We make home-therapy aids for a large medical-equipment manufacturer, which sells them under its own name and reopens our price every year.
It now wants a pneumatic rehabilitation glove with its own pump unit, to open and close a hand that a stroke has paralysed.

1. Volume: 60,000 sets a year, left hand, size M.
2. The hand: from base joint to tip, the fingers measure 85, 89, 85 and 71 mm and the thumb 52 mm. Fingers are 17 to 18 mm thick, the wrist 51 x 38 mm. Hands vary within the size, and nobody will set the glove up joint by joint.
3. Motion: bend each finger by at least 180 degrees over its three joints and the thumb by 90 over two, then straighten them. Closing and opening together take at most 15 s. The therapist chooses which digits take part.
4. Strength: hold 0.15 kg at any fingertip, digit straight, palm down.
5. Safety: no joint is driven with more than 0.5 N m, even if the controls fail. If power fails, the hand is let go.
6. Wear: one helper puts it on a limp hand. The palm stays largely open. No metal touches the skin.
7. Mass: glove with hoses at most 200 g, whole set at most 700 g.
8. Pump unit: at most 160 x 130 x 70 mm with the hose unplugged, for the customer's pouch.
9. Power: 1.8 hours on its battery, charged from our stock 12 V adaptor (5.5 x 2.1 mm plug).
10. Surroundings: rooms up to 40 °C, protection IP21.
11. Duty: two half-hour sessions a day for a year. Parts of the air drive that wear can be changed without unpicking a seam.
12. Cost: 32 US dollars a set, ex works, with 3% to come off each year. Bought parts should have more than one source.

## Design

**What the joints ask for**

The load case is a straight digit held level with 0.15 kg, or 1.47 N, near its tip. The glove's cap ends 4 mm past the fingertip, 93 mm from the middle finger's base joint, and I take the load 10.5 mm short of that end. This base joint then sees 1.47 N x 82.5 mm = 0.121 N m. The finger and its share of the glove, about 40 g at half length, add 0.018, so the worst joint needs 0.14 N m. The index and ring bases need 0.116 N m for the load, the little finger's 0.095 and the thumb's 0.067. Middle joints need at most 0.057 and end joints at most 0.024. This load pulls the finger shut, so the opening stroke must carry it. A bladder that only inflates can't do that. I need an actuator that pushes under pressure and pulls under vacuum.

A rigid frame with pivots would have to line up with fourteen joints on every hand, and item 2 rules out setting it up. I let the wearer's own joints be the hinges and lay bellows along the back of each digit.

**One long bellows or fourteen short ones**

One bellows a digit is the cheaper layout, but it must push without folding sideways. I want 0.13 N m of closing torque. With the bellows axis 23 mm above the joint, that is 5.7 N of thrust. A clamped bellows bows at about π²kD²/2L. For one over a single joint, with an estimated rate k of 0.25 N/mm, a mean diameter of 11.8 mm and a length of 21 mm, that gives 8.2 N. Three in one piece have a third of the rate and three times the length, so they bow at 0.9 N. I use one bellows over each joint, with its necks held in stiff eyes.

The bellows is 15 mm over the crests and 9.6 mm at the roots, so air works on 109 mm². At -70 kPa it pulls 7.7 N, or 0.176 N m, against the 0.14 needed. At +150 kPa it pushes 16.4 N. The lever is the only gearing. At the pressure pump's own limit of 200 kPa a blocked joint would see 0.50 N m, right on the limit, so a spring relief valve opens at 170 kPa, or 0.43 N m, whatever the controller does.

Bending a joint by 84 degrees lengthens the bellows' path round it by 23 x 1.47 = 34 mm. Each fold packs 6.4 mm of 0.5 mm wall into a pitch of 1.75 mm, so twelve folds hold 77 mm of wall in 21 mm. The material is a polyether TPU of 90 Shore A, blow moulded. A closed fold holds about 118 mm³ of it, and even a solid rod inside the roots has only 127 mm³ per pitch. A hollow parison can't fill that, so the bellows is blown with its folds open and then heat-set shut. Two of the little finger's bellows have ten folds. That brings its inlet 7 mm forward, clear of the ring finger's hose. They work on 104 mm² and pull 0.167 N m.

**Holding the eyes on cloth**

The eyes are stamped from 1.2 mm stainless 304. Nine double anchors and ten end anchors come from only two patterns. The weakest section is beside the stud's slot, 6.4 mm wide. At 170 kPa it sees 18.6 N x 8.4 mm / 1.54 mm³, about 100 MPa, half of yield. Cloth alone would let an eye tip over. Each anchor therefore sits on a rubber pad and is staked to a glass-filled nylon stay inside the cloth. The four finger inlets share one knuckle plate. A 1.5 mm foam lining covers every stay, and all the metal stays outside.

The back panel is 2 mm jersey-faced neoprene, die-cut in one piece with its five strips, so no seam crosses a strip. Tight caps on the four fingers and a thumb sleeve take the push at the tips. The cuff is 3 mm loop-faced laminate in three shaped panels, one of them a flap. One strap crosses the palm and hooks onto the flap. A limp hand is slid in with both open.

Acetal connectors join neighbouring bellows, so each digit is one air chamber. A tip plug closes one end and a nipple feeds the other.

**Choosing digits, and where the weight goes**

Two pumps and a battery weigh 62 + 62 + 98 = 222 g, more than the whole glove may weigh. They go in a table unit, with one supply hose to a manifold behind the wrist. A solenoid valve for each digit would let the controller choose, but it means five more valves and drivers. At 32 dollars I take five hand stopcocks with quarter-turn levers. The manifold is sawn from 15 mm ABS tube and drilled in a jig, with two moulded caps. Valve bodies are moulded ABS, plugs acetal, and nitrile liners seal them. Five 5 x 3 mm silicone hoses run from there to the digits.

A two-way stopcock would seal in a digit shut off under pressure or vacuum, and the digit would stay softly held when the power fails. Each plug therefore has a slot, 1.6 mm wide, that opens its digit to the room through the hollow plug as the lever shuts it off. The slot meets the digit's port after 40 degrees of the turn, and the supply passage leaves that port only at 63, so no position between seals the digit in. From 40 to 63 degrees the supply leaks too, so a lever has to be turned to its stop.

**The pump unit**

On one level, the 92 mm board and the 37 mm battery side by side take 129 mm before any pump, valve or tube, and much of the allowed height stays empty. I stack them, which keeps the case to 140 x 100 mm. Pumps and battery lie on the floor, a moulded deck clamps them and carries the valves, and the board stands on the deck's posts. Shells and deck are ABS. The shell walls are 2.3 mm, with 2 degrees of draft.

The pumps are stock 370-motor diaphragm types, one for pressure and one for vacuum. One solenoid valve chooses between them. A second opens the line to the room whenever it has no current. Each pulls in at 1.5 W and is held by pulses at 0.5 W, because the ABS deck under it must stay stiff in a 40 °C room. The pack is two 18650 cells, 7.4 V and 2,600 mAh.

All leads stay inside the unit and end in five sockets on the board's edges. The lid carries none. One uncut polycarbonate film seals the lid's openings, the touch keys work through the lid, and the air slots are in the floor. The supply hose ends in a bayonet plug with an O-ring.

**Assembly and service**

Stays go in from inside the panel, pads and anchors go on outside, and the studs are staked. Caps and the cuff's two sides are sewn on. The bellows follow from the inlet outward, each with its next connector, then the hoses and the manifold, and last the flap, the binding and the strap. In the unit, the pumps and battery go in first, then the loaded deck, the board and the lid. Four screws from below open the case.

**Check against the brief**

- Volume: the repeated pieces are stamped, moulded, blown or die-cut, which suits 60,000 sets.
- Fit: drawn to the given hand. The spread of hands within size M is to be tested.
- Motion: I estimate about 220 degrees a finger and 110 for the thumb. To be tested. The thrust falls off as a joint bends, so the last part of a middle joint's travel is not driven.
- Choice of digits: met, by a stopcock for each.
- Cycle: the opened bellows take about 210 ml of free air at 150 kPa, and some 270 ml with the hoses. At 3 l/min that is 5.4 s at best. I expect 8 to 9 s to close and under 3 to open. To be tested.
- Strength: met by calculation for the torque, 0.176 N m against 0.14 at the worst joint. How far the cloth gives under it is to be tested.
- Torque limit: not fully shown. It is 0.43 N m at the relief valve's nominal 170 kPa, but 0.5 is reached at 199 kPa. The valve's tolerance and its rise at the pump's flow must together stay under 29 kPa, which its maker's data must show before release.
- Power failure: met. The vent valve lets go every digit whose stopcock is open, and a digit shut off is open to the room through the slot in its plug.
- Wear: met for metal and the open palm. Putting it on is to be tested.
- Mass: met by estimate, 170 g of 200 for the glove and 596 g of 700 for the set.
- Unit size: met, 140 x 115 x 60 mm over socket, switch and feet, against 160 x 130 x 70.
- Battery: met by calculation. 19.2 Wh over a budget of 8 W gives 2.4 hours and leaves a quarter for ageing. Cells of 2,000 mAh would give 14.8 Wh and 1.85 hours, which reaches 1.8 only with a new pack that yields its full rating. At 1 A the larger cells take more than 2.6 hours to charge, and the charger's timer must not end it before the pack is full. To be tested; if it does, the charging current must be raised.
- Charging: met, by a 5.5 x 2.1 mm socket for 12 V.
- Heat and IP21: to be tested.
- Duty: a year's sessions are 365 hours, or some 110,000 cycles of 12 s. The life of bellows, pumps and valves is to be tested over these. A finger blocked straight pushes its bellows past 8.2 N, and the crests then lean on each other. If they wear through there, the controller's 150 kPa must come down.
- Replacement: the four bellows that sit between connectors pull out by hand. The other ten are locked by a barbed plug or nipple that must first come back through its eye. Worn stopcocks are changed with the whole manifold, which pulls off its six hoses. To be tested.
- Second sources: missed for at least the pressure sensor and the display, which are each one maker's type. Before release, a second maker's type must be found for each, and the board laid out to take either. The model doesn't have this yet: its board takes one maker's sensor and display.
- Cost: not costed. Before release, quotes and piece costs must be added up against the 32 dollars, and savings found for the yearly 3%. The hand stopcocks, the sawn manifold, the two anchor patterns and the stock pumps, valves and cells serve it.

design.py (build123d, millimetres) builds the pieces and their assembly, and ends with product, the parts list, where each made piece names the folder of its shop programs. Its other words: bodies: what moves as one, the first standing still; joins: how the copies of a body hold; joints: a tree, each at 0 in the pose drawn; holds_by: the pair that keeps a setting, or hand, or load; stops: copies that meet at the end of a range; cables: drawn only; order: each copy with the way it comes from, and how far; show: about six seconds of the product at work; stands: false if it is held, hung or bolted down; mounted: what a wall, door or bench holds; flexes: a piece that bends as the hinge; slings: cloth or cord fast to two bodies; yearly: how many are made in a year; spec: the ratings, loads, sizes and flows of such a product; drives: what moves each axis; tools: tool points with their payload. Part 1 of 3:

FILE: design.py
"""Pneumatic hand rehabilitation glove, left hand, size M, with its pump unit."""

import math
from functools import cache

from build123d import *


# ---------------------------------------------------------------- the hand
# The glove's sizes are x toward the little finger and z up from the cuff's edge; the palm faces -y.
CUFF_Z = 160  # the cuff's edge above the table
GLOVE = Pos(0, 0, CUFF_Z)
FINGERS = ("index", "middle", "ring", "little")
DIGITS = (*FINGERS, "thumb")
KNUCKLE = {"index": (-20, 100), "middle": (2.3, 101.5), "ring": (21, 96.5), "little": (34, 81.3), "thumb": (-44, 74.5)}
SPREAD = {"index": -9, "middle": 3, "ring": 11, "little": 28, "thumb": -45}
BONES = {"index": (40, 25, 24), "middle": (44, 25, 24), "ring": (40, 25, 24), "little": (33, 21, 21), "thumb": (29, 27)}
KNUCKLE_SLANT = {"index": -3, "middle": 3, "ring": 3, "little": 0}  # of the base joints' axes, so that the spread fingers close side by side
THUMB_ROLL = 22  # the thumb's nail is turned outward by this
FINGER_AXES = (("base", 80), ("middle", 100), ("end", 60))  # name, range: at their ends the fingertips lie on the palm
THUMB_AXES = (("base", 50), ("end", 60))
JOINT_Y = -3  # the bones and their joints lie toward the palm, under the lined stays
RELIEF_KPA = 170  # the controller stops the pumps at 150 and at -70
# A free hand closes at this pace over the first half of its range, and more slowly as the pressure rises.
STROKE_SECONDS = 4
TORQUE, MIDDLE_TORQUE, PEAK_TORQUE = 0.13, 0.07, 0.25  # N m: the least from the straight joint to half its range, the same at a finger's middle joint, and the peak

# ---------------------------------------------------------------- cloth
CLOTH = 2  # jersey-faced neoprene
BACK = 8  # from a digit's axis to the inside of the back panel
CAP_HALF, CAP_DEEP, CAP_MID = 10.5, 15.5, 2  # the cap's oval section, and where it is widest
CAP_LONG = {"finger": 43, "little": 40}
LOOP, WINDOW_HIGH, WINDOW_HALF = 12, 8, 6.8
WINDOW_RIM = [(-17, 0, 0), (-7.5, 0, 1), (-9.1, 4, 8), (-14, 8.3, 0), (-17, 8.3, 0)]  # the window's cut edge from the side: y, height, corner radius
LOOP_NOTCH = 2  # the loop's corners are cut back for the seam
STRIP_HALF = 9.7
FOLD_OFFSET, FOLD_R = 15, 10  # the back panel's fold beside the thumb
FOLD_FROM = 41  # measured from the thumb's tip
CUFF_HEM, PANEL_HEM = 10, 53  # the cuff's lower and upper edge on the back
# Outline of the back of the hand, from the thumb's web over the webs between the fingers to the cuff: x, z, corner radius.
WEBS = [(-50, 80, 0), (-44, 96, 0), (-40.6, 99, 10), (-35, 105.5, 5), (-35, 122, 40), (-36.8, 134, 40), (-37, 146.3, 0), (-18.1, 149.3, 0), (-14.2, 139, 2.5), (-8.4, 139, 2.5),
        (-4.5, 154.3, 0), (14.6, 153.3, 0), (16.2, 137, 1.3), (19.2, 137, 1.3), (20.9, 145.8, 0), (39.6, 142.2, 0), (39.6, 120, 2), (43.1, 118.8, 0), (60, 109.8, 0), (58.6, 101.5, 30),
        (49, 84.5, 6), (44.5, 82, 0), (36.5, PANEL_HEM, 5), (-20, PANEL_HEM, 0)]
# The same behind the thumb, where it tucks under the cuff: across, from the tip, corner radius
WING = [(10.4, 36, 0), (-9, 44, 0), (-9, 73, 8), (-4, 81, 10), (8, 93, 10)]
# Thumb sleeve: from the tip, its two sides, its depth.
SLEEVE = [(10, -9.3, 9.7, 15.5), (16, -9.5, 9.8, 15.7), (22, -10.6, 10, 16), (28, -12.5, 10.3, 16.5), (34, -13.6, 10.6, 16.8),
          (40, -13.8, 10.8, 17), (46, -13.4, 10.9, 17), (52, -12.8, 10.9, 17)]
SLEEVE_MOUTH = [(14, 36.5), (4, 39.5), (-5, 43), (-10, 47), (-16, 49.3)]  # across, from the tip

CUFF = 3  # loop-faced laminate
HOOK = 1.5  # hook tape
SIDE_Y, CROWN_X = -7, 3  # where the wrist is widest, and thickest
# Inside of the cuff: z, thumb side, little finger side, front, back, fullness of the back on either side.
WRIST = [(-10, -24.8, 26, -27, 11, 2.4, 2.4), (0, -24.8, 26, -27, 11, 2.4, 2.4), (10, -25, 27, -27, 11, 2.4, 2.5),
         (20, -25.3, 30, -27, 10.5, 2.4, 2.8), (30, -26.8, 33.5, -27, 9.7, 2.3, 3.3), (40, -31.5, 36, -27, 8.8, 2.1, 4),
         (50, -39, 38, -26.5, 8.1, 2, 4.6), (60, -47, 40, -25.5, 8, 2, 5), (70, -55, 43, -23.5, 8, 2, 5),
         (80, -63, 45.5, -20.5, 8, 2, 5), (90, -71, 46.5, -17, 8, 2, 5)]
FRONT_FULL = 2.5
FLAP_SIDE = 46  # the flap stands off the wrist toward its end
FLAP_EDGE = [(-56.5, 70.5), (-49, 62), (-38, 53.5), (-25.5, 47), (-13, 44.3), (-3, 45.7), (10, 50.5), (22, 52.5), (30.5, 48.5), (36, 41), (38.3, 31),
             (37, 21.5), (31.5, 13.5), (24.5, 9), (9, 4.7), (-4, 3.3), (-16.5, 5.3), (-24, 8.3)]
TAB_EDGE = [(26, 9.7), (18, 9.5), (6, 9.5), (-4, 11), (-8.5, 18), (-8.5, 32), (-4, 41), (8, 44.5), (22, 50.5), (32, 54), (40, 62), (44.8, 73), (46.8, 82)]
CUFF_SEAM_X = -10
HEM_X = (-26, -22, -12, 3, 16, 24, 27.8)  # where the binding passes along the back
# The cuff's two sides, seen from the side: y, z, corner radius
THUMB_SIDE = [(-38, 3.5, 0), (-31, 4, 8), (-20.5, 8.5, 30), (-7, CUFF_HEM, 30), (16, CUFF_HEM, 0), (16, PANEL_HEM, 0), (4, PANEL_HEM, 10), (-0.5, 56, 4),
              (-3.5, 70.5, 0), (-13, 70.5, 0), (-15, 62, 20), (-22, 53.5, 40), (-29, 45.5, 5), (-38, 44, 0)]
FINGER_SIDE = [(-36, CUFF_HEM, 0), (16, CUFF_HEM, 0), (16, PANEL_HEM, 0), (BACK, PANEL_HEM, 0), (BACK, 83, 0), (-10, 83, 0), (-13, 67, 30), (-17.5, 59, 15),
               (-22.5, 53, 6), (-25.5, 43, 2), (-36, 42, 0)]
BINDING_D = 4.4
CUFF_HOOK = (8, 27, 25, 25)  # middle, width, height
TAG, TAG_T = (-5.7, 9, 13, 7), 0.8  # middle, width, height
TAG_SEAM = ((-11.5, 6), (0.5, 6), 2.6, 1.8)  # a zigzag: from, to, pitch, width
SIDE_SEAM = ((-24, 9), (-20, 30), 1.8, 2.6)  # up the cuff's thumb side, as y and z
SLEEVE_SEAM = ((-11, 68), (-4.5, 68), 1.3, 2)  # where the cuff ends on the thumb sleeve, as y and z
TOP_STITCH, TOP_STITCH_FROM = 2.8, -22  # inside the flap's edge, along the binding

STRAP_AT, STRAP_ANGLE, STRAP_TILT = (-41, 99.5), 41, 9
STRAP_BACK = 5.2  # where its tail lies behind the thumb web
STRAP_TAIL, STRAP_TURN_R = 8, 10
STRAP_RISE, STRAP_SLOPE, STRAP_BEND_R, STRAP_END = 49, 21, 62, 112
STRAP_DIP = 7  # its end lies down on the cuff, so that the hooks sink into the loops
STRAP_UPPER = [(12, 9.3), (34, 9.3), (57, 10), (78, 10.3), (97, 8.7), (STRAP_END, 6.3)]
STRAP_LOWER = [(12, -8), (37, -7.7), (62, -10.7), (90, -13.3), (STRAP_END, -15)]
STRAP_CORNER = 4
PATCH_AT, PATCH = (100, -3.6), 15.5
THREAD, STITCH_PITCH, STITCH_BACK = 0.5, 1.5, 2.2  # a cap's zigzag laps this far over the back of its strip

# ---------------------------------------------------------------- bellows and anchors
FOLDS, SHORT_FOLDS = 12, 10  # the little finger has the short length over its end and its base joint
FOLD_PITCH = 1.75  # it is fitted at its free length, so that nothing strains it at rest
CREST_D, BELLOWS_WALL, CREASE_R = 15, 0.5, 0.43  # each crease is an arc of this radius in the middle of the wall
ROOT_D = {FOLDS: 9.6, SHORT_FOLDS: 9}  # the folds are shallow enough not to buckle under the rated thrust, and deep enough to open over a fist
NECK_D, NECK_L, BEAD_D = 8.2, 5.4, 9
NECK_WALL = 0.45  # thinner than the folds, so that it stretches over its stem
BEADS = (1.85, 4)  # along the neck; they snap through the eye, and the first catches behind it
BELLOWS_GRADE = "polyether TPU for blow moulding, 90 Shore A, 30 MPa, 500% at break"
EYE_BORE, EYE_LEAD = 8.3, 0.25
BELLOWS_Y = 20  # the eye's hole lies two thicknesses clear of its bend
EYE_D, ANCHOR_T, ANCHOR_W, FOOT_L, FOOT_R = 14, 1.2, 12, 9, 2.2
ANCHOR_SPAN = 12  # over the two eyes of a double anchor
PAD_T, PAD_W, PAD_R, PAD_TOE = 1, 13, 3, 0.5
# Each anchor is staked to a stiff stay inside the cloth, which has a foam lining toward the skin, so that no metal lies inside the glove.
# An end stay takes its eye's tipping moment, and spreads the push on the fingertip over 2 cm2 of lining
STAY_T, STAY_W, STAY_SINK, STAY_NOSE, STAY_TAIL = 1.5, 11, 0.5, 3.5, 12.5
KNUCKLE_PLATE = [(-26, 88, 5), (-3, 59, 10), (27, 57, 6), (33, 68, 8), (25, 87, 8), (8, 95, 10), (-8, 95, 10)]  # one stay for the four inlets: x, z, corner radius
STUD, STUD_BOSS, STUD_HEAD, STUD_HEAD_T = (5.5, 2.4), (7, 4.4), (7.1, 4), 0.8  # oblong, so that the anchor cannot swivel
STUD_PLAY, STUD_DRAFT, STUD_ROOT_R, FOOT_STUD = 0.1, 1, 0.4, 5.3
DIMPLE_D, DIMPLE_DEEP, DIMPLE_DRAFT = 4, 0.7, 20  # under each stud; the gate's scar lies sunk in one, clear of the lining
LINING_T, LINING_OVER = 1.5, 1
TIP_EYE = 12  # from a digit's tip to its first eye
SPIGOT_BORE, BARB, BARB_L, COLLAR_L, CONNECTOR_D = 5, 0.2, 2.4, 1.5, 8.2  # a connector passes through the eyes
# A stem stretches its neck by 0.4. A connector's barbs catch 0.4 deep in the outer beads, and its stems end short of the eyes, so that a worn bellows is pulled out by hand
STEM_D, STEM_L, STEM_BARB, STEM_LEAD = 7.7, 3.6, 0.2, 0.5
STEM_RING_D, STEM_RING_L = 8.2, 0.4  # a connector's ring stretches the neck by 0.9 between its two beads, and seals there; it passes through the eyes
END_BARB_D, END_BARB_LEAD = 8.6, 1.2  # the first barb of tip plug and inlet nipple passes no eye: it stretches the outer bead, and its lead seals at the bead's foot
# Tip plug and inlet nipple go in last. Their noses pinch the end necks in the eyes, and a second barb beyond the eye cannot come back through it under the air's 7 N
NOSE_D, NOSE_L, NOSE_BARB = 7.4, 7, 0.25
PAD_Y = BACK + CLOTH
FOOT_Y = PAD_Y + PAD_T
STAY_Y = BACK + STAY_SINK  # the stay's face against the cloth
SKIN_BACK = STAY_Y - STAY_T - LINING_T

# ---------------------------------------------------------------- hoses, valves and manifold
HOSE_D, HOSE_BORE = 5, 3  # 5 x 3 hose
NIPPLE_D, NIPPLE_L, AIR_D = 4.4, 8, 2.4  # barb for 3 mm bore
MANIFOLD_D, MANIFOLD_WALL, MANIFOLD_L, END_T = 15, 1.5, 95, 1.5
MANIFOLD = Pos(17.5, 36, CUFF_Z - 32.5) * Rot(0, 2, 0) * Rot(15, 0, 0)
VALVE_PITCH, VALVE_Z = 18.5, 12
VALVE_ORDER = ("thumb", *FINGERS)
BARREL_D, BARREL_L, POST_D, PORT_D = 8.2, 11, 7.6, 5
LEVER_L, LEVER_W, LEVER_T, LEVER_TURN = 11.5, 3, 3.2, 90
RIM_H, BARREL_FLOOR, VALVE_DRAFT, PLAY = 3, 1.2, 0.6, 0.3  # the lever runs in a cut-out of the barrel's rim
BLOCK, BLOCK_R = 9, 0.6  # behind its post the barrel is square, so that its corners back the two stops
PLUG_D, PLUG_HEAD, SEAT_D, PASSAGE_D = 4.2, 6.2, 6.4, 2.2
# The greased liner touches its seat only with a pad round each port and a ring at each end. These are squeezed by 18%, and the rubber fills 82% of its room.
# They press on the plug with 45 N, whose friction keeps the lever where it is set, and takes 2 to 5 N at its end
LINER_BORE, LINER_WALL, LINER_D, LINER_PAD, LINER_RING, RING_Y = 4.1, 0.8, 6.8, 4.1, (0.8, 0.3), 3.2  # a ring's width at its root and at its crest
# The liner stands on the barrel's floor, and its square head lies with play in a pocket, which keeps its ports in line
KEY_Y, KEY_L, KEY_POCKET, KEY_CORNERS, LEAD_IN = 4, 1.2, 6.7, (2.8, 0.8), 0.3
# The plug's nose is hot-formed into a plain button, which keeps the plug in its barrel; it lies in a shallow cup in the barrel's face
BUTTON_D, BUTTON_T, BUTTON_R, CUP_D, CUP_DEEP = 6, 2, 0.7, 6.8, 0.6
BUTTON_Y = -BARREL_L / 2 - PLAY / 2
# As the lever shuts a digit off, a slot in the plug opens the digit's port to the room through the plug's hollow. It meets the port before the passage has left it.
# It is 0.5 deep, and the squeezed liner can spring only 0.25 into it; it ends short of the liner's ring
BLEED_W, BLEED_Y, BLEED_FLOOR = 1.6, (0.5, 1.8, 2.8), 1.6  # its width; its start, its step down into the hollow and its end; its floor from the plug's axis
GLUE_GAP = 0.1
# Where each hose passes on its way up the back of the wrist
HOSE_WAY = {"thumb": [(-19, 22, 20)], "index": [(-8, 21, 45), (-2, 24, 15)], "middle": [(2, 21, 55), (12, 23, 20)],
            "ring": [(12.5, 24, 49.5), (19, 26.5, 31), (31.5, 25.5, 11.5)], "little": [(15.5, 19, 39.5), (23.5, 18, 25.5), (35, 18.5, 18), (46.5, 23, 5.5)]}
COIL_AT, COIL_R, COIL_PITCH, COIL_TURNS = (85, -120, 3.2), 40, 5.6, 2.25  # the supply hose, 1 m long, lies coiled on the table
SUPPLY_WAY = [(25.5, 46, 82), (34, 56, 42), (43, 46, 10), (44, 5, 3.2), (45, -55, 3.2)]  # down to the coil
PLUG_WAY = [(113, -148, 21), (125, -115, 32)]  # from the coil up to the plug

# ---------------------------------------------------------------- pump unit
UNIT = Pos(125, 25, 0)
CASE_L, CASE_W, CASE_H, CASE_R = 140, 100, 60, 30
WALL, RIB, ROOT_R, DRAFT, RIB_DRAFT, SHUT_OFF = 2.3, 1.3, 0.5, 2, 0.6, 4
FOOT_D, FOOT_H, FEET = 10, 3, (88, 66)
PARTING, LIP, LIP_H, LIP_PLAY = 42.5, 1, 2, 0.2
EDGE_R = {"bottom": 8, "top": 7}
FLOOR, CEILING = FOOT_H + WALL, CASE_H - WALL
SCREW_SEAT = PARTING - 2
CASE_POSTS, DECK_POSTS = (112, 46), (114, 16)
SCREW_D, SCREW_HOLE, PILOT, BOSS_D, WELL_D = 2.9, 3.3, 2.3, 6, 6.4
VENTS, VENT_PITCH, VENT, VENT_AT = 9, 4, (1.6, 10), (14, -35)
PUMP_X, PUMP_Y = {"vacuum": 5, "pressure": 36}, -28
MOTOR_D, MOTOR_L, HEAD_D, HEAD_L, PUMP_PORTS = 24.4, 31, 27, 23, 12  # 370 motor
SLEEVE_D, SLEEVE_BORE, SLEEVE_L, SLEEVE_Y = 30, 24, 24, -11
SLEEVE_SQUEEZE, PAD_SQUEEZE, PACK_PLAY = 0.6, 1.1, 0.5  # of the foam in its cradle, and on the battery
PUMP_Z = FLOOR + SLEEVE_D / 2 - SLEEVE_SQUEEZE + 0.2
HEAD_ROOM = 1.2  # the deck is hollowed over each pump's head, which rocks on its foam
PACK, PACK_X, PACK_PAD = (37, 68, 19), -31.5, (26, 40, 3)  # two 18650 cells
PACK_RIB_X, PACK_RIB_Y, PACK_RIB_H = (PACK[0] + RIB + PACK_PLAY) / 2, (-12, 12), 11  # the ribs beside the pack, from its middle
PACK_GUSSET = 8  # gussets back the ribs on the pumps' side when the unit falls; on the other side the case posts stop the pack
DECK_Z, DECK_T, DECK, DECK_Y, DECK_SEAT, DECK_EAR = 34, 3, (98, 62), -1, 17, 7
DECK_RIB, DECK_SINK, WAVE_T = (88, 1.8, 7), 2, 0.5  # the ribs under its long edges; the valve screws' heads are sunk on wave washers
SOLENOID, SOLENOID_HEAD = (20, 15, 11), (10, 8)
SOLENOID_AT = {"changeover": (15, 16), "vent": (-4, -3)}  # the changeover valve's screws straddle the vacuum pump's head
SOLENOID_SCREWS = [(-5, 0), (-15, 0)]
TUBE_D, TUBE_BORE, TUBE_R, NOZZLE_D, NOZZLE_L, NOZZLE_BORE = 6, 3, 8, 4, 6, 2.2  # 6 x 3 tube, stretched over the nozzles
THIN_TUBE_D, THIN_TUBE_BORE, THIN_TUBE_R, THIN_NOZZLE_D = 4, 2, 6, 2.4  # 4 x 2 tube
SENSOR_TURN = (-15, -42.5)  # where the sensor tube turns back to its port
CROSS_Y, CROSS_HUB, LINK_L, TUBE_TURN_Y = -25, 3, 14, 40
SWITCH_X, SWITCH, JACK_X, JACK = 14, (19, 12.7), -30, (9, 9)
GROOVE = WALL + 0.3
SOCKET_D, SOCKET_BORE, SOCKET_NOSE, SOCKET_DEEP, SOCKET_FIN = 10.4, 6.9, 10, 4, (16, 1.5)
MOUTH, MOUTH_Y = 0.4, -4.2  # the socket is wider where its slots are, so that the seal passes clear of them
FLANGE_D, GRIP_D, LUG_D, LUG_Y, BAYONET = 18, 11, 2, -6, 50
HUMP, HUMP_X = 0.3, (-1.2, -0.7, 0.35)  # on the bayonet's ledge, before the lug's seat: its foot, its top, its other foot
PLUG_GRIP, PLUG_RIBS, RIB_PITCH, PLUG_BORE = 11, 4, 3, 2.8
BUFFER, BUFFER_GAP = (7, 2), 1.8  # O-ring 7 x 2 between grip and socket, squeezed by 10% when locked and by 25% over the hump
SEAL, SEAL_Y, SEAL_GROOVE = (4.5, 1.5), 0, (4.56, 2)  # O-ring 4.5 x 1.5; its groove's diameter and width
BOARD, BOARD_R, BOARD_Y, BOARD_T, BOARD_TOP = (92, 68), 3, -4, 1.6, 51.5
BOARD_Z = BOARD_TOP - BOARD_T
BOARD_SCREWS = [(side * x, y) for x, y in ((34, 25), (42.5, -17), (9, -17.5)) for side in (-1, 1)]
BOARD_HOLE, BOARD_PILOT, BOARD_PILOT_L, BOARD_BOSS = 2.5, 1.75, 6, 4.8
# Display and keys are surface-mounted, so that no pin stands over the valves' frames, and neither needs the lid at an exact height.
DISPLAY, DISPLAY_AT, LAMP_AT, LAMP_D = (25, 19, 3.75), (0, 11), (-24, 11), 3  # 0.56 inch, two digits
KEYS = [(-18, -12), (0, -12), (18, -12)]  # touch keys: a spring on the board bears on the closed lid, and senses the finger through it
KEY_D, KEY_WIRE, KEY_FREE, KEY_H = 8, 0.4, 8.5, CEILING - BOARD_TOP
KEY_RING = (14, 0.8, 0.3)  # a groove under the film shows where to touch: across, wide, deep
PANEL, PANEL_T, PANEL_SINK = (116, 76, 19), 0.25, 0.4
SENSOR_AT, SENSOR, SENSOR_PORTS, SENSOR_DROP, SENSOR_NOZZLE = (-29, -24), (12, 12, 7), 4, 3.7, 6.5  # XGZP6899D, whose two ports lie along the board
PUMP_TAGS, SWITCH_TAGS, JACK_TAGS, COIL_LEADS = (16, 3), (7, 16), (4, 13.5), 6  # solder tags: pitch, reach; the coil's leads off its axis
HEADER_DEEP, HEADER_H, HEADER_OUT, WIRE_D, WIRE_R = 7.6, 4.8, 1.5, 1.1, 4  # JST PH and EH, side entry; the plug stands out by HEADER_OUT
# The sockets lie on the board's edges and face outward, and no plug fits another's: middle of the mouth, turn from facing the front, poles, pitch
HEADERS = {"battery": ((-39.5, BOARD_Y - BOARD[1] / 2), 0, 3, 2), "pump": ((22, BOARD_Y - BOARD[1] / 2), 0, 5, 2), "valve": ((-BOARD[0] / 2, 10), -90, 4, 2),
           "jack": ((-40.5, BOARD_Y + BOARD[1] / 2), 180, 2, 2), "switch": ((26, BOARD_Y + BOARD[1] / 2), 180, 2, 2.5)}


# ================================================================ frames
def sin(a):
    return math.sin(math.radians(a))


def cos(a):
    return math.cos(math.radians(a))


def tan(a):
    return math.tan(math.radians(a))


def length(d):
    return sum(BONES[d])


def kind(d):
    return d if d in ("little", "thumb") else "finger"


def flat_frame(d):
    """At the digit's tip in the plane of the hand; z points out of the tip, y to the back."""
    return Pos(KNUCKLE[d][0], 0, KNUCKLE[d][1]) * Rot(0, SPREAD[d], 0) * Pos(0, 0, length(d))


def frame(d):
    if d != "thumb":
        return flat_frame(d)
    sink = BACK - BACK * cos(THUMB_ROLL) - (FOLD_OFFSET + BACK * sin(THUMB_ROLL)) * tan(THUMB_ROLL)
    return flat_frame(d) * Pos(0, sink, 0) * Rot(0, 0, THUMB_ROLL)


def on(d, s, y=0):
    """The place on digit d, s from its tip."""
    return GLOVE * frame(d) * Pos(0, y, -s)


def point(place, x=0, y=0, z=0):
    return (place * Pos(x, y, z)).position


def way(place, x=0, y=0, z=0):
    return point(place, x, y, z) - place.position


def joints_at(d):
    """From the tip to each joint, the end joint first."""
    return [sum(BONES[d][k:]) for k in reversed(range(len(BONES[d])))]


def fold_count(d, k):
    """Of the bellows over joint k, counted from the tip."""
    return SHORT_FOLDS if d == "little" and k != 1 else FOLDS


def folds_end(d, k):
    """From the tip to the eye at which bellows k ends."""
    return TIP_EYE + FOLD_PITCH * sum(fold_count(d, j) for j in range(k + 1)) + k * ANCHOR_SPAN


def inlet_at(d):
    return folds_end(d, len(BONES[d]) - 1)


def doubles_at(d):
    return [folds_end(d, k) + ANCHOR_SPAN / 2 for k in range(len(BONES[d]) - 1)]


def studs_at(d):
    return [TIP_EYE - FOOT_STUD, *doubles_at(d), inlet_at(d) + FOOT_STUD]


def back_plane(y=BACK):
    """Sketches drawn in x and z; a negative amount extrudes them toward the back."""
    return Plane.XZ.offset(-y)


def rounded(corners):
    """A face through (x, y, corner radius)."""
    with BuildSketch() as sketch:
        Polygon(*[c[:2] for c in corners], align=None)
        for x, y, r in corners:
            if r:
                fillet(sketch.vertices().sort_by_distance((x, y, 0))[0], r)
    return upright(sketch.sketch)


def upright(sketch):
    return Sketch([f if f.normal_at().Z > 0 else -f for f in sketch.faces()])


def turned(profile):
    """A solid of revolution about z through (radius, z)."""
    with BuildPart() as part:
        with BuildSketch(Plane.XZ):
            Polygon(*profile, align=None)
        revolve(axis=Axis.Z)
    return part.part


def about_y(profile):
    with BuildPart() as part:
        with BuildSketch():
            Polygon(*profile, align=None)
        revolve(axis=Axis.Y)
    return part.part


# ================================================================ finger caps and thumb sleeve
@cache
def thimble(inset, long):
    """The oval finger stall, its tip at the origin."""
    half, deep = CAP_HALF - inset, CAP_DEEP - inset
    with BuildPart() as stall:
        with BuildSketch(Plane.XY.offset(-CAP_HALF)):
            with Locations((0, CAP_MID)):
                Ellipse(half, deep)
        extrude(amount=CAP_HALF - long)
        with BuildSketch(Plane.XY.offset(-CAP_HALF)):
            with Locations((0, CAP_MID)):
                Ellipse(half, deep)
            split(bisect_by=Plane.YZ)
        revolve(axis=Axis((0, 0, -CAP_HALF), (0, -1, 0)), revolution_arc=180)
    return stall.part


def window_outline(long):
    with BuildSketch() as window:
        with Locations((0, LOOP - long)):
            Ellipse(WINDOW_HALF, WINDOW_HIGH)
            Rectangle(3 * WINDOW_HALF, 2 * WINDOW_HIGH, align=(Align.CENTER, Align.MAX), mode=Mode.SUBTRACT)
    return window.sketch


def cap(long):
    with BuildPart() as part:
        add(thimble(0, long))
        add(thimble(CLOTH, long + 1), mode=Mode.SUBTRACT)
        split(bisect_by=back_plane(), keep=Keep.TOP)
        with BuildSketch(Plane.YZ):
            add(rounded([(y, LOOP - long + z, r) for y, z, r in WINDOW_RIM]))
        extrude(amount=CAP_HALF, both=True, mode=Mode.SUBTRACT)
        with BuildSketch(Plane.XZ):
            add(window_outline(long))
            with Locations([(side * CAP_HALF, -long) for side in (-1, 1)]):
                Rectangle(2 * (CAP_HALF - WINDOW_HALF), 2 * LOOP_NOTCH)
        extrude(amount=CAP_DEEP, both=True, mode=Mode.SUBTRACT)
    return part.part


def make_finger_cap():
    return cap(CAP_LONG["finger"])


def make_little_cap():
    return cap(CAP_LONG["little"])


@cache
def thumb_stall(inset):
    dome, x0, x1, deep = SLEEVE[0]
    middle, half = (x0 + x1) / 2, (x1 - x0) / 2
    rows = [(dome - (dome - inset) * cos(a), middle, (half - inset) * sin(a), (deep - inset) * sin(a)) for a in (6, 18, 32, 46, 60, 75)]
    rows += [(s + inset * (s == SLEEVE[-1][0]), (a + b) / 2, (b - a) / 2 - inset, d - inset) for s, a, b, d in SLEEVE]
    with BuildPart() as stall:
        for s, x, across, depth in rows:
            with BuildSketch(Plane.XY.offset(-s)):
                with Locations((x, CAP_MID)):
                    Ellipse(across, depth)
        loft()
    return stall.part


def sleeve_outline():
    with BuildSketch() as outline:
        with BuildLine():
            mouth = Spline([(x, -s) for x, s in SLEEVE_MOUTH])
            Polyline(mouth @ 1, ((mouth @ 1).X, 5), ((mouth @ 0).X, 5), mouth @ 0)
        make_face()
    return outline.sketch


def make_thumb_sleeve():
    with BuildPart() as part:
        add(thumb_stall(0))
        add(thumb_stall(CLOTH), mode=Mode.SUBTRACT)
        with BuildSketch(back_plane()):
            add(sleeve_outline())
        extrude(amount=BACK + 2 * CAP_DEEP, dir=(0, -1, 0), mode=Mode.INTERSECT)
    return part.part


# ================================================================ back panel
def in_plan(d):
    """A digit's frame in the panel's pattern."""
    return Pos(*KNUCKLE[d]) * Rot(0, 0, -SPREAD[d]) * Pos(0, length(d))


BOSS_HOLE = SlotOverall(*[size + 2 * STUD_PLAY for size in STUD_BOSS])  # where a stay's boss passes through cloth and pad


@cache
def strip_outline(d):
    """The tongue of the panel that backs a digit's cap, its tip at the origin."""
    with BuildSketch() as outline:
        if d == "thumb":
            tuck = [math.sqrt(1 - ((BACK - CAP_MID) / row[3]) ** 2) * (row[2] - row[1]) / 2 for row in SLEEVE]
            left = [((a + b) / 2 - t, -s) for (s, a, b, _), t in zip(SLEEVE[:-1], tuck)]
            right = [((a + b) / 2 + t, -s) for (s, a, b, _), t in zip(SLEEVE[:-2], tuck)]
            with BuildLine():
                Spline(left)
                Spline(right)
                RadiusArc(left[0], right[0], tuck[0] + 0.001)
                Polyline(left[-1], (WING[1][0], -SLEEVE[-1][0]), (0, -SLEEVE[-1][0]), right[-1])
            make_face()
        else:
            with Locations((0, -CAP_HALF)):
                Circle(STRIP_HALF)
                Rectangle(2 * STRIP_HALF, CAP_LONG[kind(d)] - CAP_HALF, align=(Align.CENTER, Align.MAX))
    return upright(outline.sketch)


def cap_stitch(d):
    """The zigzag seam that holds the cap: it wraps the rim of the back strip, and laps over its back."""
    long = SLEEVE[-3][0] if d == "thumb" else CAP_LONG[kind(d)] - LOOP_NOTCH
    rim = back_plane(PAD_Y) * strip_outline(d).face().outer_wire()
    count, up = 2 * round(rim.length / STITCH_PITCH / 2), Vector(0, 1, 0)
    holes = [rim @ (k / count) for k in range(count + 1)]
    with BuildPart() as part:
        for lapped, reach in ((False, CLOTH - THREAD), (True, STITCH_BACK)):
            stitches = []
            for k, (start, end) in enumerate(zip(holes, holes[1:])):
                inward = (end - start).cross(up).normalized()
                across = inward * math.copysign(reach, inward.dot(Vector(0, 0, -long / 2) - start)) if lapped else up * -reach
                run = end - start + across * (-1) ** k
                if min(start.Z, end.Z) > -long:
                    stitches.append(Plane((start + end + across) / 2, x_dir=run.cross(up), z_dir=run))
            with Locations(stitches):
                Box(THREAD, THREAD, math.hypot(STITCH_PITCH, reach) + THREAD / 2)
    return part.part


FOLD_TANGENT = FOLD_R * tan(THUMB_ROLL / 2)
WING_EDGE = (FOLD_OFFSET + BACK * sin(THUMB_ROLL)) / cos(THUMB_ROLL) - FOLD_TANGENT


def fold_end(angle):
    """How far from the thumb's tip the fold meets the cuff, at this angle round it."""
    across = FOLD_OFFSET + FOLD_TANGENT - FOLD_R * sin(angle)
    return length("thumb") + (KNUCKLE["thumb"][1] - PANEL_HEM - across * sin(SPREAD["thumb"])) / cos(SPREAD["thumb"])


def boss_holes(d):
    return [Pos(0, -s) * BOSS_HOLE for s in studs_at(d)]


@cache
def panel_pattern():
    """The back of the hand with its webs and its four finger strips."""
    with BuildSketch() as pattern:
        add(rounded(WEBS))
        with Locations(in_plan("thumb") * Pos(FOLD_OFFSET + FOLD_TANGENT, -FOLD_FROM)):
            Rectangle(60, 200, align=(Align.MAX, Align.CENTER), mode=Mode.SUBTRACT)
        for d in FINGERS:
            add(in_plan(d) * strip_outline(d))
            add([in_plan(d) * hole for hole in boss_holes(d)], mode=Mode.SUBTRACT)
    return pattern.sketch


@cache
def wing_pattern():
    """The part behind the thumb with its strip, in the thumb's frame."""
    with BuildSketch() as pattern:
        add(rounded([(x, -s, r) for x, s, r in ((WING_EDGE, FOLD_FROM, 0), *WING, (WING_EDGE, fold_end(THUMB_ROLL), 0))]))
        add(strip_outline("thumb"))
        add(boss_holes("thumb"), mode=Mode.SUBTRACT)
    return pattern.sketch


def make_back_panel():
    """One cutting from the cuff to the five tips, folded round the side of the hand."""
    thumb = frame("thumb")
    fold_axis = Axis(point(thumb, WING_EDGE, BACK - FOLD_R), way(thumb, z=-1))
    with BuildPart() as part:
        with BuildSketch(Plane(thumb * Location(Plane.YZ.offset(WING_EDGE)))):
            with Locations((BACK, -FOLD_FROM)):
                Rectangle(CLOTH, fold_end(0) - FOLD_FROM, align=(Align.MIN, Align.MAX))
        revolve(axis=fold_axis, revolution_arc=THUMB_ROLL)
        split(bisect_by=Plane.XY.offset(PANEL_HEM))
        with BuildSketch(back_plane()):
            add(panel_pattern())
        extrude(amount=CLOTH, dir=(0, 1, 0))
        with BuildSketch(Plane(thumb * Location(back_plane()))):
            add(wing_pattern())
        extrude(amount=CLOTH, dir=way(thumb, y=1))
    return part.part


# ================================================================ cuff
def ring(row, count=40):
    """Points round one row: four quarter ovals, the two at the back each with its own fullness."""
    z, x0, x1, front, back, left, right = row
    points = []
    for k in range(count):
        c, s = cos(90 + 360 * k / count), sin(90 + 360 * k / count)
        full = FRONT_FULL if s < 0 else left if c < 0 else right
        r = (abs(c) ** full + abs(s) ** full) ** (-1 / full)
        points.append(Vector(CROWN_X + r * c * (x1 - CROWN_X if c > 0 else CROWN_X - x0), SIDE_Y + r * s * (back - SIDE_Y if s > 0 else SIDE_Y - front), z))
    return points


@cache
def lofted(rows, grow=0.0):
    """The body through the rows, grown by a thickness square to its skin."""
    rings, wires = [ring(row) for row in rows], []
    for k, points in enumerate(rings):
        below, above, grown = rings[max(k - 1, 0)], rings[min(k + 1, len(rings) - 1)], []
        for i, p in enumerate(points):
            normal = (points[(i + 1) % len(points)] - points[i - 1]).cross(above[i] - below[i]).normalized()
            level = Vector(normal.X, normal.Y, 0)
            grown.append(p + level * (grow / level.length ** 2))
        wires.append(Wire([Edge.make_spline(grown, periodic=True, parameters=list(range(len(grown) + 1)))]))
    return Solid.make_loft(wires)


WRIST_ROWS = tuple(WRIST)
FLAP_ROWS = tuple((z, x0, FLAP_SIDE, front - CUFF - HOOK, *rest) for z, x0, _, front, *rest in WRIST)


def flap_outline():
    with BuildSketch() as outline:
        with BuildLine():
            edge = Spline(FLAP_EDGE[2:])
            Line(edge @ 1, edge @ 0)
        make_face()
    return upright(outline.sketch)


def box_outline(x, z, width, height, corner=1):
    with BuildSketch() as outline:
        with Locations((x, z)):
            RectangleRounded(width, height, corner)
    return outline.sketch


def layer(rows, inner, outer, outline, plane=back_plane(SIDE_Y), amount=40):
    """Cloth that lies on the wrist between two thicknesses, cut to an outline."""
    with BuildPart() as part:
        with BuildSketch(plane):
            add(outline)
        extrude(amount=amount)
        add(lofted(rows, outer), mode=Mode.INTERSECT)
        add(lofted(rows, inner), mode=Mode.SUBTRACT)
    return part.part


@cache
def make_cuff_thumb_side():
    return layer(FLAP_ROWS, 0, CUFF, rounded(THUMB_SIDE), Plane.YZ.offset(CUFF_SEAM_X), -70)


@cache
def make_cuff_finger_side():
    return layer(WRIST_ROWS, 0, CUFF, rounded(FINGER_SIDE), Plane.YZ.offset(CUFF_SEAM_X), 70)


@cache
def make_cuff_flap():
    return layer(FLAP_ROWS, 0, CUFF, flap_outline() & box_outline(CUFF_SEAM_X + 50, 30, 100, 100))


def make_cuff_hook():
    return layer(FLAP_ROWS, -HOOK, 0, box_outline(*CUFF_HOOK, 3))


def make_cuff_stitch():
    return layer(FLAP_ROWS, CUFF, CUFF + THREAD / 2, box_outline(CUFF_SEAM_X + THREAD, CUFF_HOOK[1], THREAD, CUFF_HOOK[3], 0.1))


def make_size_tag():
    return layer(FLAP_ROWS, CUFF, CUFF + TAG_T, box_outline(*TAG, 0.5))


def zigzag(start, end, pitch, wide):
    """A thread that crosses its seam twice in each pitch."""
    run = Vector(end) - Vector(start)
    count = 2 * round(run.length / pitch)
    holes = [(k * run.length / count, (k % 2 - 0.5) * wide) for k in range(count + 1)]
    with BuildSketch() as thread:
        with Locations(Pos(*start) * Rot(0, 0, math.degrees(math.atan2(run.Y, run.X)))):
            Polygon(*[(x, y - THREAD * wide / pitch) for x, y in holes],
                    *[(x, y + THREAD * wide / pitch) for x, y in holes[::-1]], align=None)
    return upright(thread.sketch)


def make_tag_stitch():
    return layer(FLAP_ROWS, CUFF + TAG_T, CUFF + TAG_T + THREAD / 2, zigzag(*TAG_SEAM))


def side_stitch(seam):
    return layer(FLAP_ROWS, CUFF, CUFF + THREAD / 2, zigzag(*seam), Plane.YZ.offset(CUFF_SEAM_X), -70)


def make_side_stitch():
    return side_stitch(SIDE_SEAM)


def make_sleeve_stitch():
    return side_stitch(SLEEVE_SEAM)


def make_top_stitch():
    with BuildSketch() as thread:
        add(offset(flap_outline(), -TOP_STITCH, mode=Mode.PRIVATE))
        add(offset(flap_outline(), -TOP_STITCH - THREAD, mode=Mode.PRIVATE), mode=Mode.SUBTRACT)
        add(box_outline(TOP_STITCH_FROM + 50, 30, 100, 100), mode=Mode.INTERSECT)
    return layer(FLAP_ROWS, CUFF, CUFF + THREAD / 2, thread.sketch)


def laid_on(rows, grow, spots, side):
    """Points of an outline, dropped onto the front or the back of the cuff."""
    skin = lofted(rows, grow)
    return [max((hit for hit, _ in skin.find_intersection_points(Axis((x, 0, z), (0, 1, 0)))), key=lambda p: side * p.Y) for x, z in spots]


def make_binding():
    hem = [(x, CUFF_HEM) for x in HEM_X]
    points = laid_on(FLAP_ROWS, CUFF / 2, FLAP_EDGE, -1) + laid_on(WRIST_ROWS, CUFF / 2, hem, 1) + laid_on(WRIST_ROWS, CUFF / 2, TAB_EDGE, -1)
    with BuildPart() as part:
        with BuildLine():
            edge = Spline(points)
        with BuildSketch(Plane(edge @ 0, z_dir=edge % 0)):
            Circle(BINDING_D / 2)
        sweep(path=edge)
        add([make_cuff_flap(), make_cuff_thumb_side(), make_cuff_finger_side()], mode=Mode.SUBTRACT)
    return part.part


# ================================================================ palm strap
STRAP = (Pos(STRAP_AT[0], STRAP_BACK, STRAP_AT[1]) * Location(Plane((0, 0, 0), x_dir=(sin(STRAP_ANGLE), 0, -cos(STRAP_ANGLE)), z_dir=(0, -1, 0)))
         * Rot(-STRAP_TILT, 0, 0))


def strap_line(inset=0):
    """The strap's inner face from its tail, round the thumb web and over the palm: x along it, y toward the viewer."""
    with BuildLine() as line:
        start = STRAP_TURN_R + CLOTH
        tail = Line((start + STRAP_TAIL, -inset), (start, -inset))
        turn = JernArc(tail @ 1, tail % 1, STRAP_TURN_R + inset, STRAP_SLOPE - 180)
        rise = PolarLine(turn @ 1, STRAP_RISE, STRAP_SLOPE)
        bend = JernArc(rise @ 1, rise % 1, STRAP_BEND_R + inset, -STRAP_SLOPE - STRAP_DIP)
        PolarLine(bend @ 1, (STRAP_END - (bend @ 1).X) / cos(STRAP_DIP), -STRAP_DIP)
    return line.wire()


STRAP_PATCH = STRAP * Pos(*PATCH_AT, (strap_line() @ 1).Y + (STRAP_END - PATCH_AT[0]) * tan(STRAP_DIP)) * Rot(0, STRAP_DIP, 0)


def strap_outline():
    with BuildSketch() as outline:
        with BuildLine():
            upper, lower = Spline(STRAP_UPPER), Spline(STRAP_LOWER)
            Line(upper @ 1, lower @ 1)
            Polyline(upper @ 0, (-1, (upper @ 0).Y), (-1, (lower @ 0).Y), lower @ 0)
        make_face()
        fillet(outline.vertices().group_by(Axis.X)[-1], STRAP_CORNER)
    return upright(outline.sketch)


def make_palm_strap():
    with BuildPart() as part:
        with BuildSketch(Plane.XZ):
            with BuildLine():
                inner, outer = strap_line(), strap_line(CLOTH)
                add([inner, outer])
                Line(inner @ 0, outer @ 0)
                Line(inner @ 1, outer @ 1)
            make_face()
        extrude(amount=30, both=True)
        with BuildSketch():
            add(strap_outline())
        extrude(amount=60, both=True, mode=Mode.INTERSECT)
    return part.part


def make_strap_hook():
    with BuildPart() as part:
        with BuildSketch():
            RectangleRounded(PATCH + 2, PATCH + 2, 2)
        extrude(amount=-HOOK)
    return part.part


def make_box_stitch():
    with BuildPart() as part:
        with BuildSketch():
            RectangleRounded(PATCH + THREAD, PATCH + THREAD, 1)
            RectangleRounded(PATCH - THREAD, PATCH - THREAD, 1 - THREAD, mode=Mode.SUBTRACT)
        extrude(amount=THREAD / 2)
    return part.part


# ================================================================ bellows, anchors and fittings
def neck_line(hollow):
    """From the neck's mouth to the first fold, as (radius, z); its beads are hollow."""
    r, bead = (d / 2 - NECK_WALL * hollow for d in (NECK_D, BEAD_D))
    foot, crest = (0.5, 0.1) if hollow else (0.7, 0.3)
    beads = [(x, z - at) for at in BEADS[::-1] for x, z in ((r, -foot), (bead, -crest), (bead, crest), (r, foot))]
    return [(r, -NECK_L), *beads, (r, 0)]


def bellows_body(folds, hollow=False):
    """All that lies within the bellows' skin, or its hollow. The two end flanks run on down to the necks."""
    long, neck, side = folds * FOLD_PITCH, neck_line(hollow), BELLOWS_WALL * (0.5 - hollow)
    crest, spread = (CREST_D - BELLOWS_WALL) / 2 - CREASE_R, (CREST_D - ROOT_D[folds]) / 2 - 2 * CREASE_R  # of the creases' centres, in radius
    lean = math.degrees(math.atan2(FOLD_PITCH / 2, spread) - math.asin(2 * CREASE_R / math.hypot(FOLD_PITCH / 2, spread)))
    with BuildPart() as part:
        with BuildSketch(Plane.XZ):
            with BuildLine():
                end = Polyline((0, -NECK_L), *neck) @ 1
                for k in range(2 * folds + 1):
                    if k % 2:
                        crease = CenterArc((crest, k * FOLD_PITCH / 2), CREASE_R + side, lean - 90, 180 - 2 * lean)
                    else:
                        before, after = (90 - lean) * (k > 0), (90 - lean) * (k < 2 * folds)
                        root = crest - spread if 0 < k < 2 * folds else neck[-1][0] + CREASE_R - side
                        crease = CenterArc((root, k * FOLD_PITCH / 2), CREASE_R - side, 180 + before, -before - after)
                    if k:
                        Line(end, crease @ 0)
                    end = crease @ 1
                Polyline(*[(x, long - z) for x, z in neck[::-1]], (0, long + NECK_L), (0, -NECK_L))
            make_face()
        revolve(axis=Axis.Z)
    return part.part


def bellows_of(folds):
    with BuildPart() as part:
        add(bellows_body(folds))
        add(bellows_body(folds, hollow=True), mode=Mode.SUBTRACT)
    return part.part


def make_bellows():
    return bellows_of(FOLDS)


def make_short_bellows():
    return bellows_of(SHORT_FOLDS)


EYE_HIGH = BELLOWS_Y - FOOT_Y
STUD_SLOT = tuple(size + STUD_PLAY for size in STUD)


def eye_outline():
    """Seen along the bellows, from the underside of the foot."""
    with BuildSketch() as eye:
        Rectangle(ANCHOR_W, EYE_HIGH, align=(Align.CENTER, Align.MIN))
        with Locations((0, EYE_HIGH)):
            Circle(EYE_D / 2)
            Circle(EYE_BORE / 2, mode=Mode.SUBTRACT)
    return eye.sketch


def anchor(start, end, eyes):
    """A foot from start to end along z with its stud's slot at the origin, and an eye bent up at one end or both."""
    high = EYE_HIGH + EYE_D
    with BuildPart() as part:
        with BuildSketch(Plane.YZ) as side:
            with Locations((0, start)):
                Rectangle(high, end - start, align=Align.MIN)
            with Locations((ANCHOR_T, start + ANCHOR_T)):
                Rectangle(high, end - start - ANCHOR_T * eyes + (eyes == 1), align=Align.MIN, mode=Mode.SUBTRACT)
            for inset, radius in ((0, 2 * ANCHOR_T), (ANCHOR_T, ANCHOR_T)):
                for corner in [(inset, start + inset, 0), (inset, end - inset, 0)][:eyes]:
                    fillet(side.vertices().sort_by_distance(corner)[0], radius)
        extrude(amount=EYE_D, both=True)
        with BuildSketch():
            add(eye_outline())
        extrude(amount=ANCHOR_SPAN, both=True, mode=Mode.INTERSECT)
        chamfer(part.edges().filter_by(GeomType.CIRCLE).filter_by(lambda edge: edge.is_closed), EYE_LEAD)
        if eyes == 1:
            fillet(part.edges().filter_by(Axis.Y).group_by(Axis.Z)[-1], FOOT_R)
        with BuildSketch(Plane.XZ):
            SlotOverall(*STUD_SLOT)
        extrude(amount=-ANCHOR_T, mode=Mode.SUBTRACT)
    return part.part


def make_end_anchor():
    return anchor(-FOOT_STUD, FOOT_L - FOOT_STUD, 1)

def make_double_anchor():
    return anchor(-ANCHOR_SPAN / 2, ANCHOR_SPAN / 2, 2)


def patch_outline(start, end, wide, corner):
    """A rounded rectangle from start to end along a digit."""
    with BuildSketch() as outline:
        with Locations((0, (start + end) / 2)):
            RectangleRounded(wide, end - start, corner)
    return outline.sketch


def pad(start, end):
    with BuildPart() as part:
        with BuildSketch(Plane.XZ):
            add(patch_outline(start, end, PAD_W, PAD_R))
            add(BOSS_HOLE, mode=Mode.SUBTRACT)
        extrude(amount=-PAD_T)
    return part.part


def make_end_pad():
    return pad(-FOOT_STUD, FOOT_L - FOOT_STUD + PAD_TOE)


def make_double_pad():
    return pad(-ANCHOR_SPAN / 2, ANCHOR_SPAN / 2)


def stud(staked):
    """The anchor's foot sits on the boss, so that the cloth's squeeze is fixed; a hot die spreads the stud's end over the foot."""
    boss = FOOT_Y - STAY_Y
    with BuildPart() as part:
        with BuildSketch(Plane.XZ):
            SlotOverall(*STUD_BOSS)
        extrude(amount=-boss, taper=STUD_DRAFT)
        with BuildSketch(back_plane(boss)):
            SlotOverall(*STUD)
        extrude(amount=-ANCHOR_T - (0 if staked else STUD_SPARE), taper=STUD_DRAFT)
        if staked:
            with BuildSketch(back_plane(boss + ANCHOR_T)):
                SlotOverall(*STUD_HEAD)
            extrude(amount=-STUD_HEAD_T)
    return part.part


STUD_SPARE = STUD_HEAD_T * SlotOverall(*STUD_HEAD).area / SlotOverall(*STUD).area
STAYS = {"end": (patch_outline(-STAY_TAIL, STAY_NOSE, STAY_W, 4), [Location()]),
         "middle": (patch_outline(-ANCHOR_SPAN / 2, ANCHOR_SPAN / 2, STAY_W, 3), [Location()]),
         "knuckle": (rounded(KNUCKLE_PLATE), [frame(d) * Pos(0, 0, -studs_at(d)[-1]) for d in FINGERS])}


def stay(name, staked=True):
    """Its origin lies in the face that presses on the cloth."""
    outline, studs = STAYS[name]
    with BuildPart() as part:
        with BuildSketch(Plane.XZ):
            add(outline)
        extrude(amount=STAY_T, taper=STUD_DRAFT)
        fillet(part.faces().sort_by(Axis.Y)[0].edges(), STAY_T / 2)
        add([place * stud(staked) for place in studs])
        face = part.faces().filter_by(Plane.XZ).sort_by(SortBy.AREA)[-2:].sort_by(Axis.Y)[-1]
        fillet([edge for wire in face.inner_wires() for edge in wire.edges()], STUD_ROOT_R)
        with BuildSketch(back_plane(-STAY_T)):
            with Locations([(place.position.X, place.position.Z) for place in studs]):
                Circle(DIMPLE_D / 2)
        extrude(amount=-DIMPLE_DEEP, taper=DIMPLE_DRAFT, mode=Mode.SUBTRACT)
    return part.part


def make_end_stay():
    return stay("end")


def make_middle_stay():
    return stay("middle")


def make_knuckle_plate():
    return stay("knuckle")


def lining(name):
    with BuildPart() as part:
        with BuildSketch(back_plane(-STAY_T)):
            add(STAYS[name][0])
            offset(amount=LINING_OVER)
        extrude(amount=LINING_T)
    return part.part


def make_end_lining():
    return lining("end")


def make_middle_lining():
    return lining("middle")


def make_knuckle_lining():
    return lining("knuckle")


def barbed(d, long, start=0, sign=1, lead=0.3):
    """The outside of a barbed spigot from its root to its tip, as (radius, z)."""
    return [(r, start + sign * z) for r, z in ((d / 2, 0), (d / 2, long - BARB_L), (d / 2 + BARB, long - BARB_L + BARB), (d / 2 - lead, long))]


def stem_barb(barb_d, lead):
    """The root of a stem in a bellows' neck, as (radius, z); its barb catches in the outer bead."""
    r, bead = STEM_D / 2, NECK_L - BEADS[-1]
    return [(r, 0), (r, bead - STEM_BARB), (barb_d / 2, bead - STEM_BARB / 2), (r, bead + lead)]


def stem(start=0, sign=1):
    """The outside of a connector's stem, with its sealing ring."""
    r, crest = STEM_D / 2, STEM_L - 2 * STEM_LEAD
    seal = [(r, crest - STEM_RING_L), (STEM_RING_D / 2, crest - STEM_RING_L / 2), (STEM_RING_D / 2, crest)]
    return [(x, start + sign * z) for x, z in (*stem_barb(STEM_D + 2 * STEM_BARB, STEM_LEAD), *seal, (r - STEM_LEAD, STEM_L))]


def end_stem(sign=1):
    """Its taller barb seals, and it runs on in a nose through the eye, with a second barb beyond it."""
    r, past = NOSE_D / 2, NECK_L + NECK_WALL + 0.1
    nose = [(r, STEM_L), (r, past), (r + NOSE_BARB, past + NOSE_BARB / 2), (r - NOSE_BARB, NOSE_L)]
    return [(x, sign * z) for x, z in (*stem_barb(END_BARB_D, END_BARB_LEAD), *nose)]


def make_connector():
    half, bore = ANCHOR_SPAN / 2 - NECK_L, SPIGOT_BORE / 2
    return turned([(bore, -half - STEM_L), *stem(-half, -1)[::-1], (CONNECTOR_D / 2, -half), (CONNECTOR_D / 2, half),
                   *stem(half), (bore, half + STEM_L), (bore - (half + STEM_L) * tan(RIB_DRAFT), 0)])


def make_tip_plug():
    bore = SPIGOT_BORE / 2
    with BuildPart() as part:
        add(turned([(0, 0), (bore, 0), (bore, -NOSE_L), *end_stem(-1)[::-1], (BEAD_D / 2, 0), (BEAD_D / 2, COLLAR_L), (0, COLLAR_L)]))
        fillet(part.edges().sort_by(Axis.Z)[-1], 0.6)
    return part.part


def make_inlet_nipple():
    return turned([(AIR_D / 2, -COLLAR_L - NIPPLE_L), *barbed(NIPPLE_D, NIPPLE_L, -COLLAR_L, -1)[::-1], (BEAD_D / 2, -COLLAR_L), (BEAD_D / 2, 0),
                   *end_stem(), (SPIGOT_BORE / 2, NOSE_L), (SPIGOT_BORE / 2, 0.5), (AIR_D / 2, 0)])


# ================================================================ manifold and stopcocks
def valve_x(d):
    return (VALVE_ORDER.index(d) - 2) * VALVE_PITCH


def valve_place(d):
    return MANIFOLD * Pos(valve_x(d), 0, VALVE_Z)


def make_manifold():
    with BuildPart() as part:
        with BuildSketch(Plane.YZ):
            Circle(MANIFOLD_D / 2)
            Circle(MANIFOLD_D / 2 - MANIFOLD_WALL, mode=Mode.SUBTRACT)
        extrude(amount=MANIFOLD_L / 2 - END_T, both=True)
        with BuildSketch():
            with GridLocations(VALVE_PITCH, 0, len(DIGITS), 1):
                Circle(PORT_D / 2)
        extrude(amount=MANIFOLD_D, mode=Mode.SUBTRACT)
        with BuildSketch():
            Circle(PORT_D / 2)  # the inlet
        extrude(amount=-MANIFOLD_D, mode=Mode.SUBTRACT)
    return part.part


def make_end_cap():
    r, spigot = MANIFOLD_D / 2 - MANIFOLD_WALL - GLUE_GAP, 3
    with BuildPart() as part:
        add(turned([(0, 0), (r - 1.3, 0), (r - 1.2, -spigot), (r - 0.3, -spigot), (r, 0.4 - spigot), (r, 0), (MANIFOLD_D / 2, 0), (MANIFOLD_D / 2, END_T), (0, END_T)]))
        fillet(part.edges().sort_by(Axis.Z)[-1], 1)
    return part.part


@cache
def saddle(high):
    """A barbed post that is cemented onto the manifold, with a spigot in its port; its origin lies on the tube's crown."""
    r, deep = PORT_D / 2 - GLUE_GAP, 2.5
    with BuildPart() as part:
        add(turned([(0, -deep), (POST_D / 2, -deep), (POST_D / 2, high), *barbed(NIPPLE_D, NIPPLE_L, high), (0, high + NIPPLE_L)]))
        with Locations(Pos(0, 0, -MANIFOLD_D / 2) * Rot(0, 90, 0)):
            Cylinder(MANIFOLD_D / 2, 2 * POST_D, mode=Mode.SUBTRACT)
        add(turned([(0, -deep), (r - 0.3, -deep), (r, 0.3 - deep), (r, 1), (0, 1)]))
        Cylinder(AIR_D / 2, 4 * (high + NIPPLE_L), mode=Mode.SUBTRACT)
    return part.part


def make_inlet_barb():
    return saddle(COLLAR_L)


VALVE_SEAT = VALVE_Z - MANIFOLD_D / 2
LEVER_Y = BARREL_L / 2 + PLAY / 2
LINER_Y = BARREL_FLOOR - BARREL_L / 2


def drafted(d, y):
    """The radius at y of a round that is d across at the ports and widens toward the lever."""
    return d / 2 + y * tan(VALVE_DRAFT)


def liner_key(across):
    """A square with two well rounded corners, which leave the barrel its stops."""
    half, (wide, tight) = across / 2, (r + (across - KEY_POCKET) / 2 for r in KEY_CORNERS)
    return rounded([(half, half, wide), (-half, half, tight), (-half, -half, wide), (half, -half, tight)])


def valve_seat():
    """The barrel's bore with the pocket for the liner's head, and the hole in its floor that guides the plug's nose."""
    front, top = -BARREL_L / 2, BARREL_L / 2 + RIM_H
    with BuildPart() as seat:
        for y, lead in ((KEY_Y, 0), (top - LEAD_IN, 0), (top, LEAD_IN)):
            with BuildSketch(back_plane(y)):
                add(liner_key(2 * (drafted(KEY_POCKET, y - KEY_Y) + lead)))
        loft(ruled=True)
        add(about_y([(0, front), *[(drafted(d, y), y) for d, ends in ((PLUG_D + PLAY, (front, LINER_Y)), (SEAT_D, (LINER_Y, KEY_Y - LEAD_IN))) for y in ends],
                     (drafted(SEAT_D, KEY_Y) + LEAD_IN / 3, KEY_Y), (0, KEY_Y)]))
    return seat.part


def make_valve_body():
    front, top = -BARREL_L / 2, BARREL_L / 2 + RIM_H
    rim = front - CUP_DEEP
    with BuildPart() as part:
        with BuildSketch():
            Polygon((0, front), (CUP_D / 2 - 0.1, front), (CUP_D / 2, rim), (drafted(BARREL_D, rim), rim), (BARREL_D / 2, 0), (0, 0), align=None)
        revolve(axis=Axis.Y)
        for y in (0, top):
            with BuildSketch(back_plane(y)):
                RectangleRounded(2 * drafted(BLOCK, -y), 2 * drafted(BLOCK, -y), drafted(2 * BLOCK_R, -y))
        loft()
        add(Pos(0, 0, -VALVE_SEAT) * saddle(2 * VALVE_SEAT))
        with BuildSketch(back_plane(BARREL_L / 2)):
            with Locations((LEVER_W / 2, -LEVER_W / 2)):
                Rectangle(BARREL_D, BARREL_D, align=(Align.MAX, Align.MIN))
        extrude(amount=RIM_H, dir=(0, 1, 0), mode=Mode.SUBTRACT)
        add(valve_seat(), mode=Mode.SUBTRACT)
        Cylinder(AIR_D / 2, 4 * NIPPLE_L, mode=Mode.SUBTRACT)
    return part.part


def liner_bore(past=0):
    """It grips the plug, and is wide of it in the head."""
    r, wide, end = LINER_BORE / 2, PLUG_D / 2 + PLAY, KEY_Y + KEY_L + past
    return about_y([(0, LINER_Y - past), (r, LINER_Y - past), (r, KEY_Y - LEAD_IN), (wide, KEY_Y + LEAD_IN), (wide, end), (0, end)])


def make_valve_liner():
    r, (root, crest) = LINER_BORE / 2 + LINER_WALL, LINER_RING
    rings = [(x, side * RING_Y + y) for side in (-1, 1) for x, y in ((r, -root / 2), (LINER_D / 2, -crest / 2), (LINER_D / 2, crest / 2), (r, root / 2))]
    with BuildPart() as part:
        Cylinder(LINER_PAD / 2, LINER_D + 1)
        Cylinder(LINER_D / 2, 2 * LINER_PAD, rotation=(90, 0, 0), mode=Mode.INTERSECT)
        add(about_y([(0, LINER_Y), (r, LINER_Y), *rings, (r, KEY_Y), (0, KEY_Y)]))
        with BuildSketch(back_plane(KEY_Y)):
            add(liner_key(KEY_POCKET - PLAY))
        extrude(amount=-KEY_L)
        add(liner_bore(), mode=Mode.SUBTRACT)
        Cylinder(PASSAGE_D / 2, 2 * SEAT_D, mode=Mode.SUBTRACT)
    return part.part


def valve_plug(formed=True):
    """Shut as drawn: its passage lies along the lever, and its slot lets the digit's air out."""
    top, r, head = LEVER_Y + LEVER_T, drafted(PLUG_D, BUTTON_Y), PLUG_HEAD / 2
    with BuildPart() as button:
        with BuildSketch(back_plane(BUTTON_Y)):
            Circle(BUTTON_D / 2)
        extrude(amount=BUTTON_T)
        fillet(button.edges().sort_by(Axis.Y)[0], BUTTON_R)
    nose = BUTTON_Y - button.part.volume / (math.pi * r ** 2)
    with BuildPart() as part:
        with BuildSketch():
            Polygon((0, BUTTON_Y), (r, BUTTON_Y), (drafted(PLUG_D, LEVER_Y), LEVER_Y), (head, LEVER_Y), (head, top), (0, top), align=None)
        revolve(axis=Axis.Y)
        add(button.part if formed else about_y([(0, BUTTON_Y), (r, BUTTON_Y), (drafted(PLUG_D, nose), nose + LEAD_IN), (r - LEAD_IN, nose - LEAD_IN), (0, nose - LEAD_IN)]))
        add(about_y([(0, AIR_D), (AIR_D / 2, AIR_D), (AIR_D / 2, top), (0, top)]), mode=Mode.SUBTRACT)
        with BuildSketch(back_plane(LEVER_Y)) as lever:
            with Locations((-PLUG_D / 2, 0)):
                Rectangle(LEVER_L - PLUG_D / 2, LEVER_W, align=(Align.MAX, Align.CENTER))
            fillet(lever.vertices().group_by(Axis.X)[0], 1)
        extrude(amount=LEVER_T, dir=(0, 1, 0))
        start, step, end = BLEED_Y
        with BuildSketch(Plane.YZ):
            Polygon((start, BLEED_FLOOR), (step, BLEED_FLOOR), (step, 0), (end, 0), (end, PLUG_D), (start, PLUG_D), align=None)
        extrude(amount=BLEED_W / 2, both=True, mode=Mode.SUBTRACT)
        with Locations(Plane.YZ):
            Cylinder(PASSAGE_D / 2, 2 * PLUG_D, mode=Mode.SUBTRACT)
    return part.part


def make_valve_plug():
    return valve_plug()
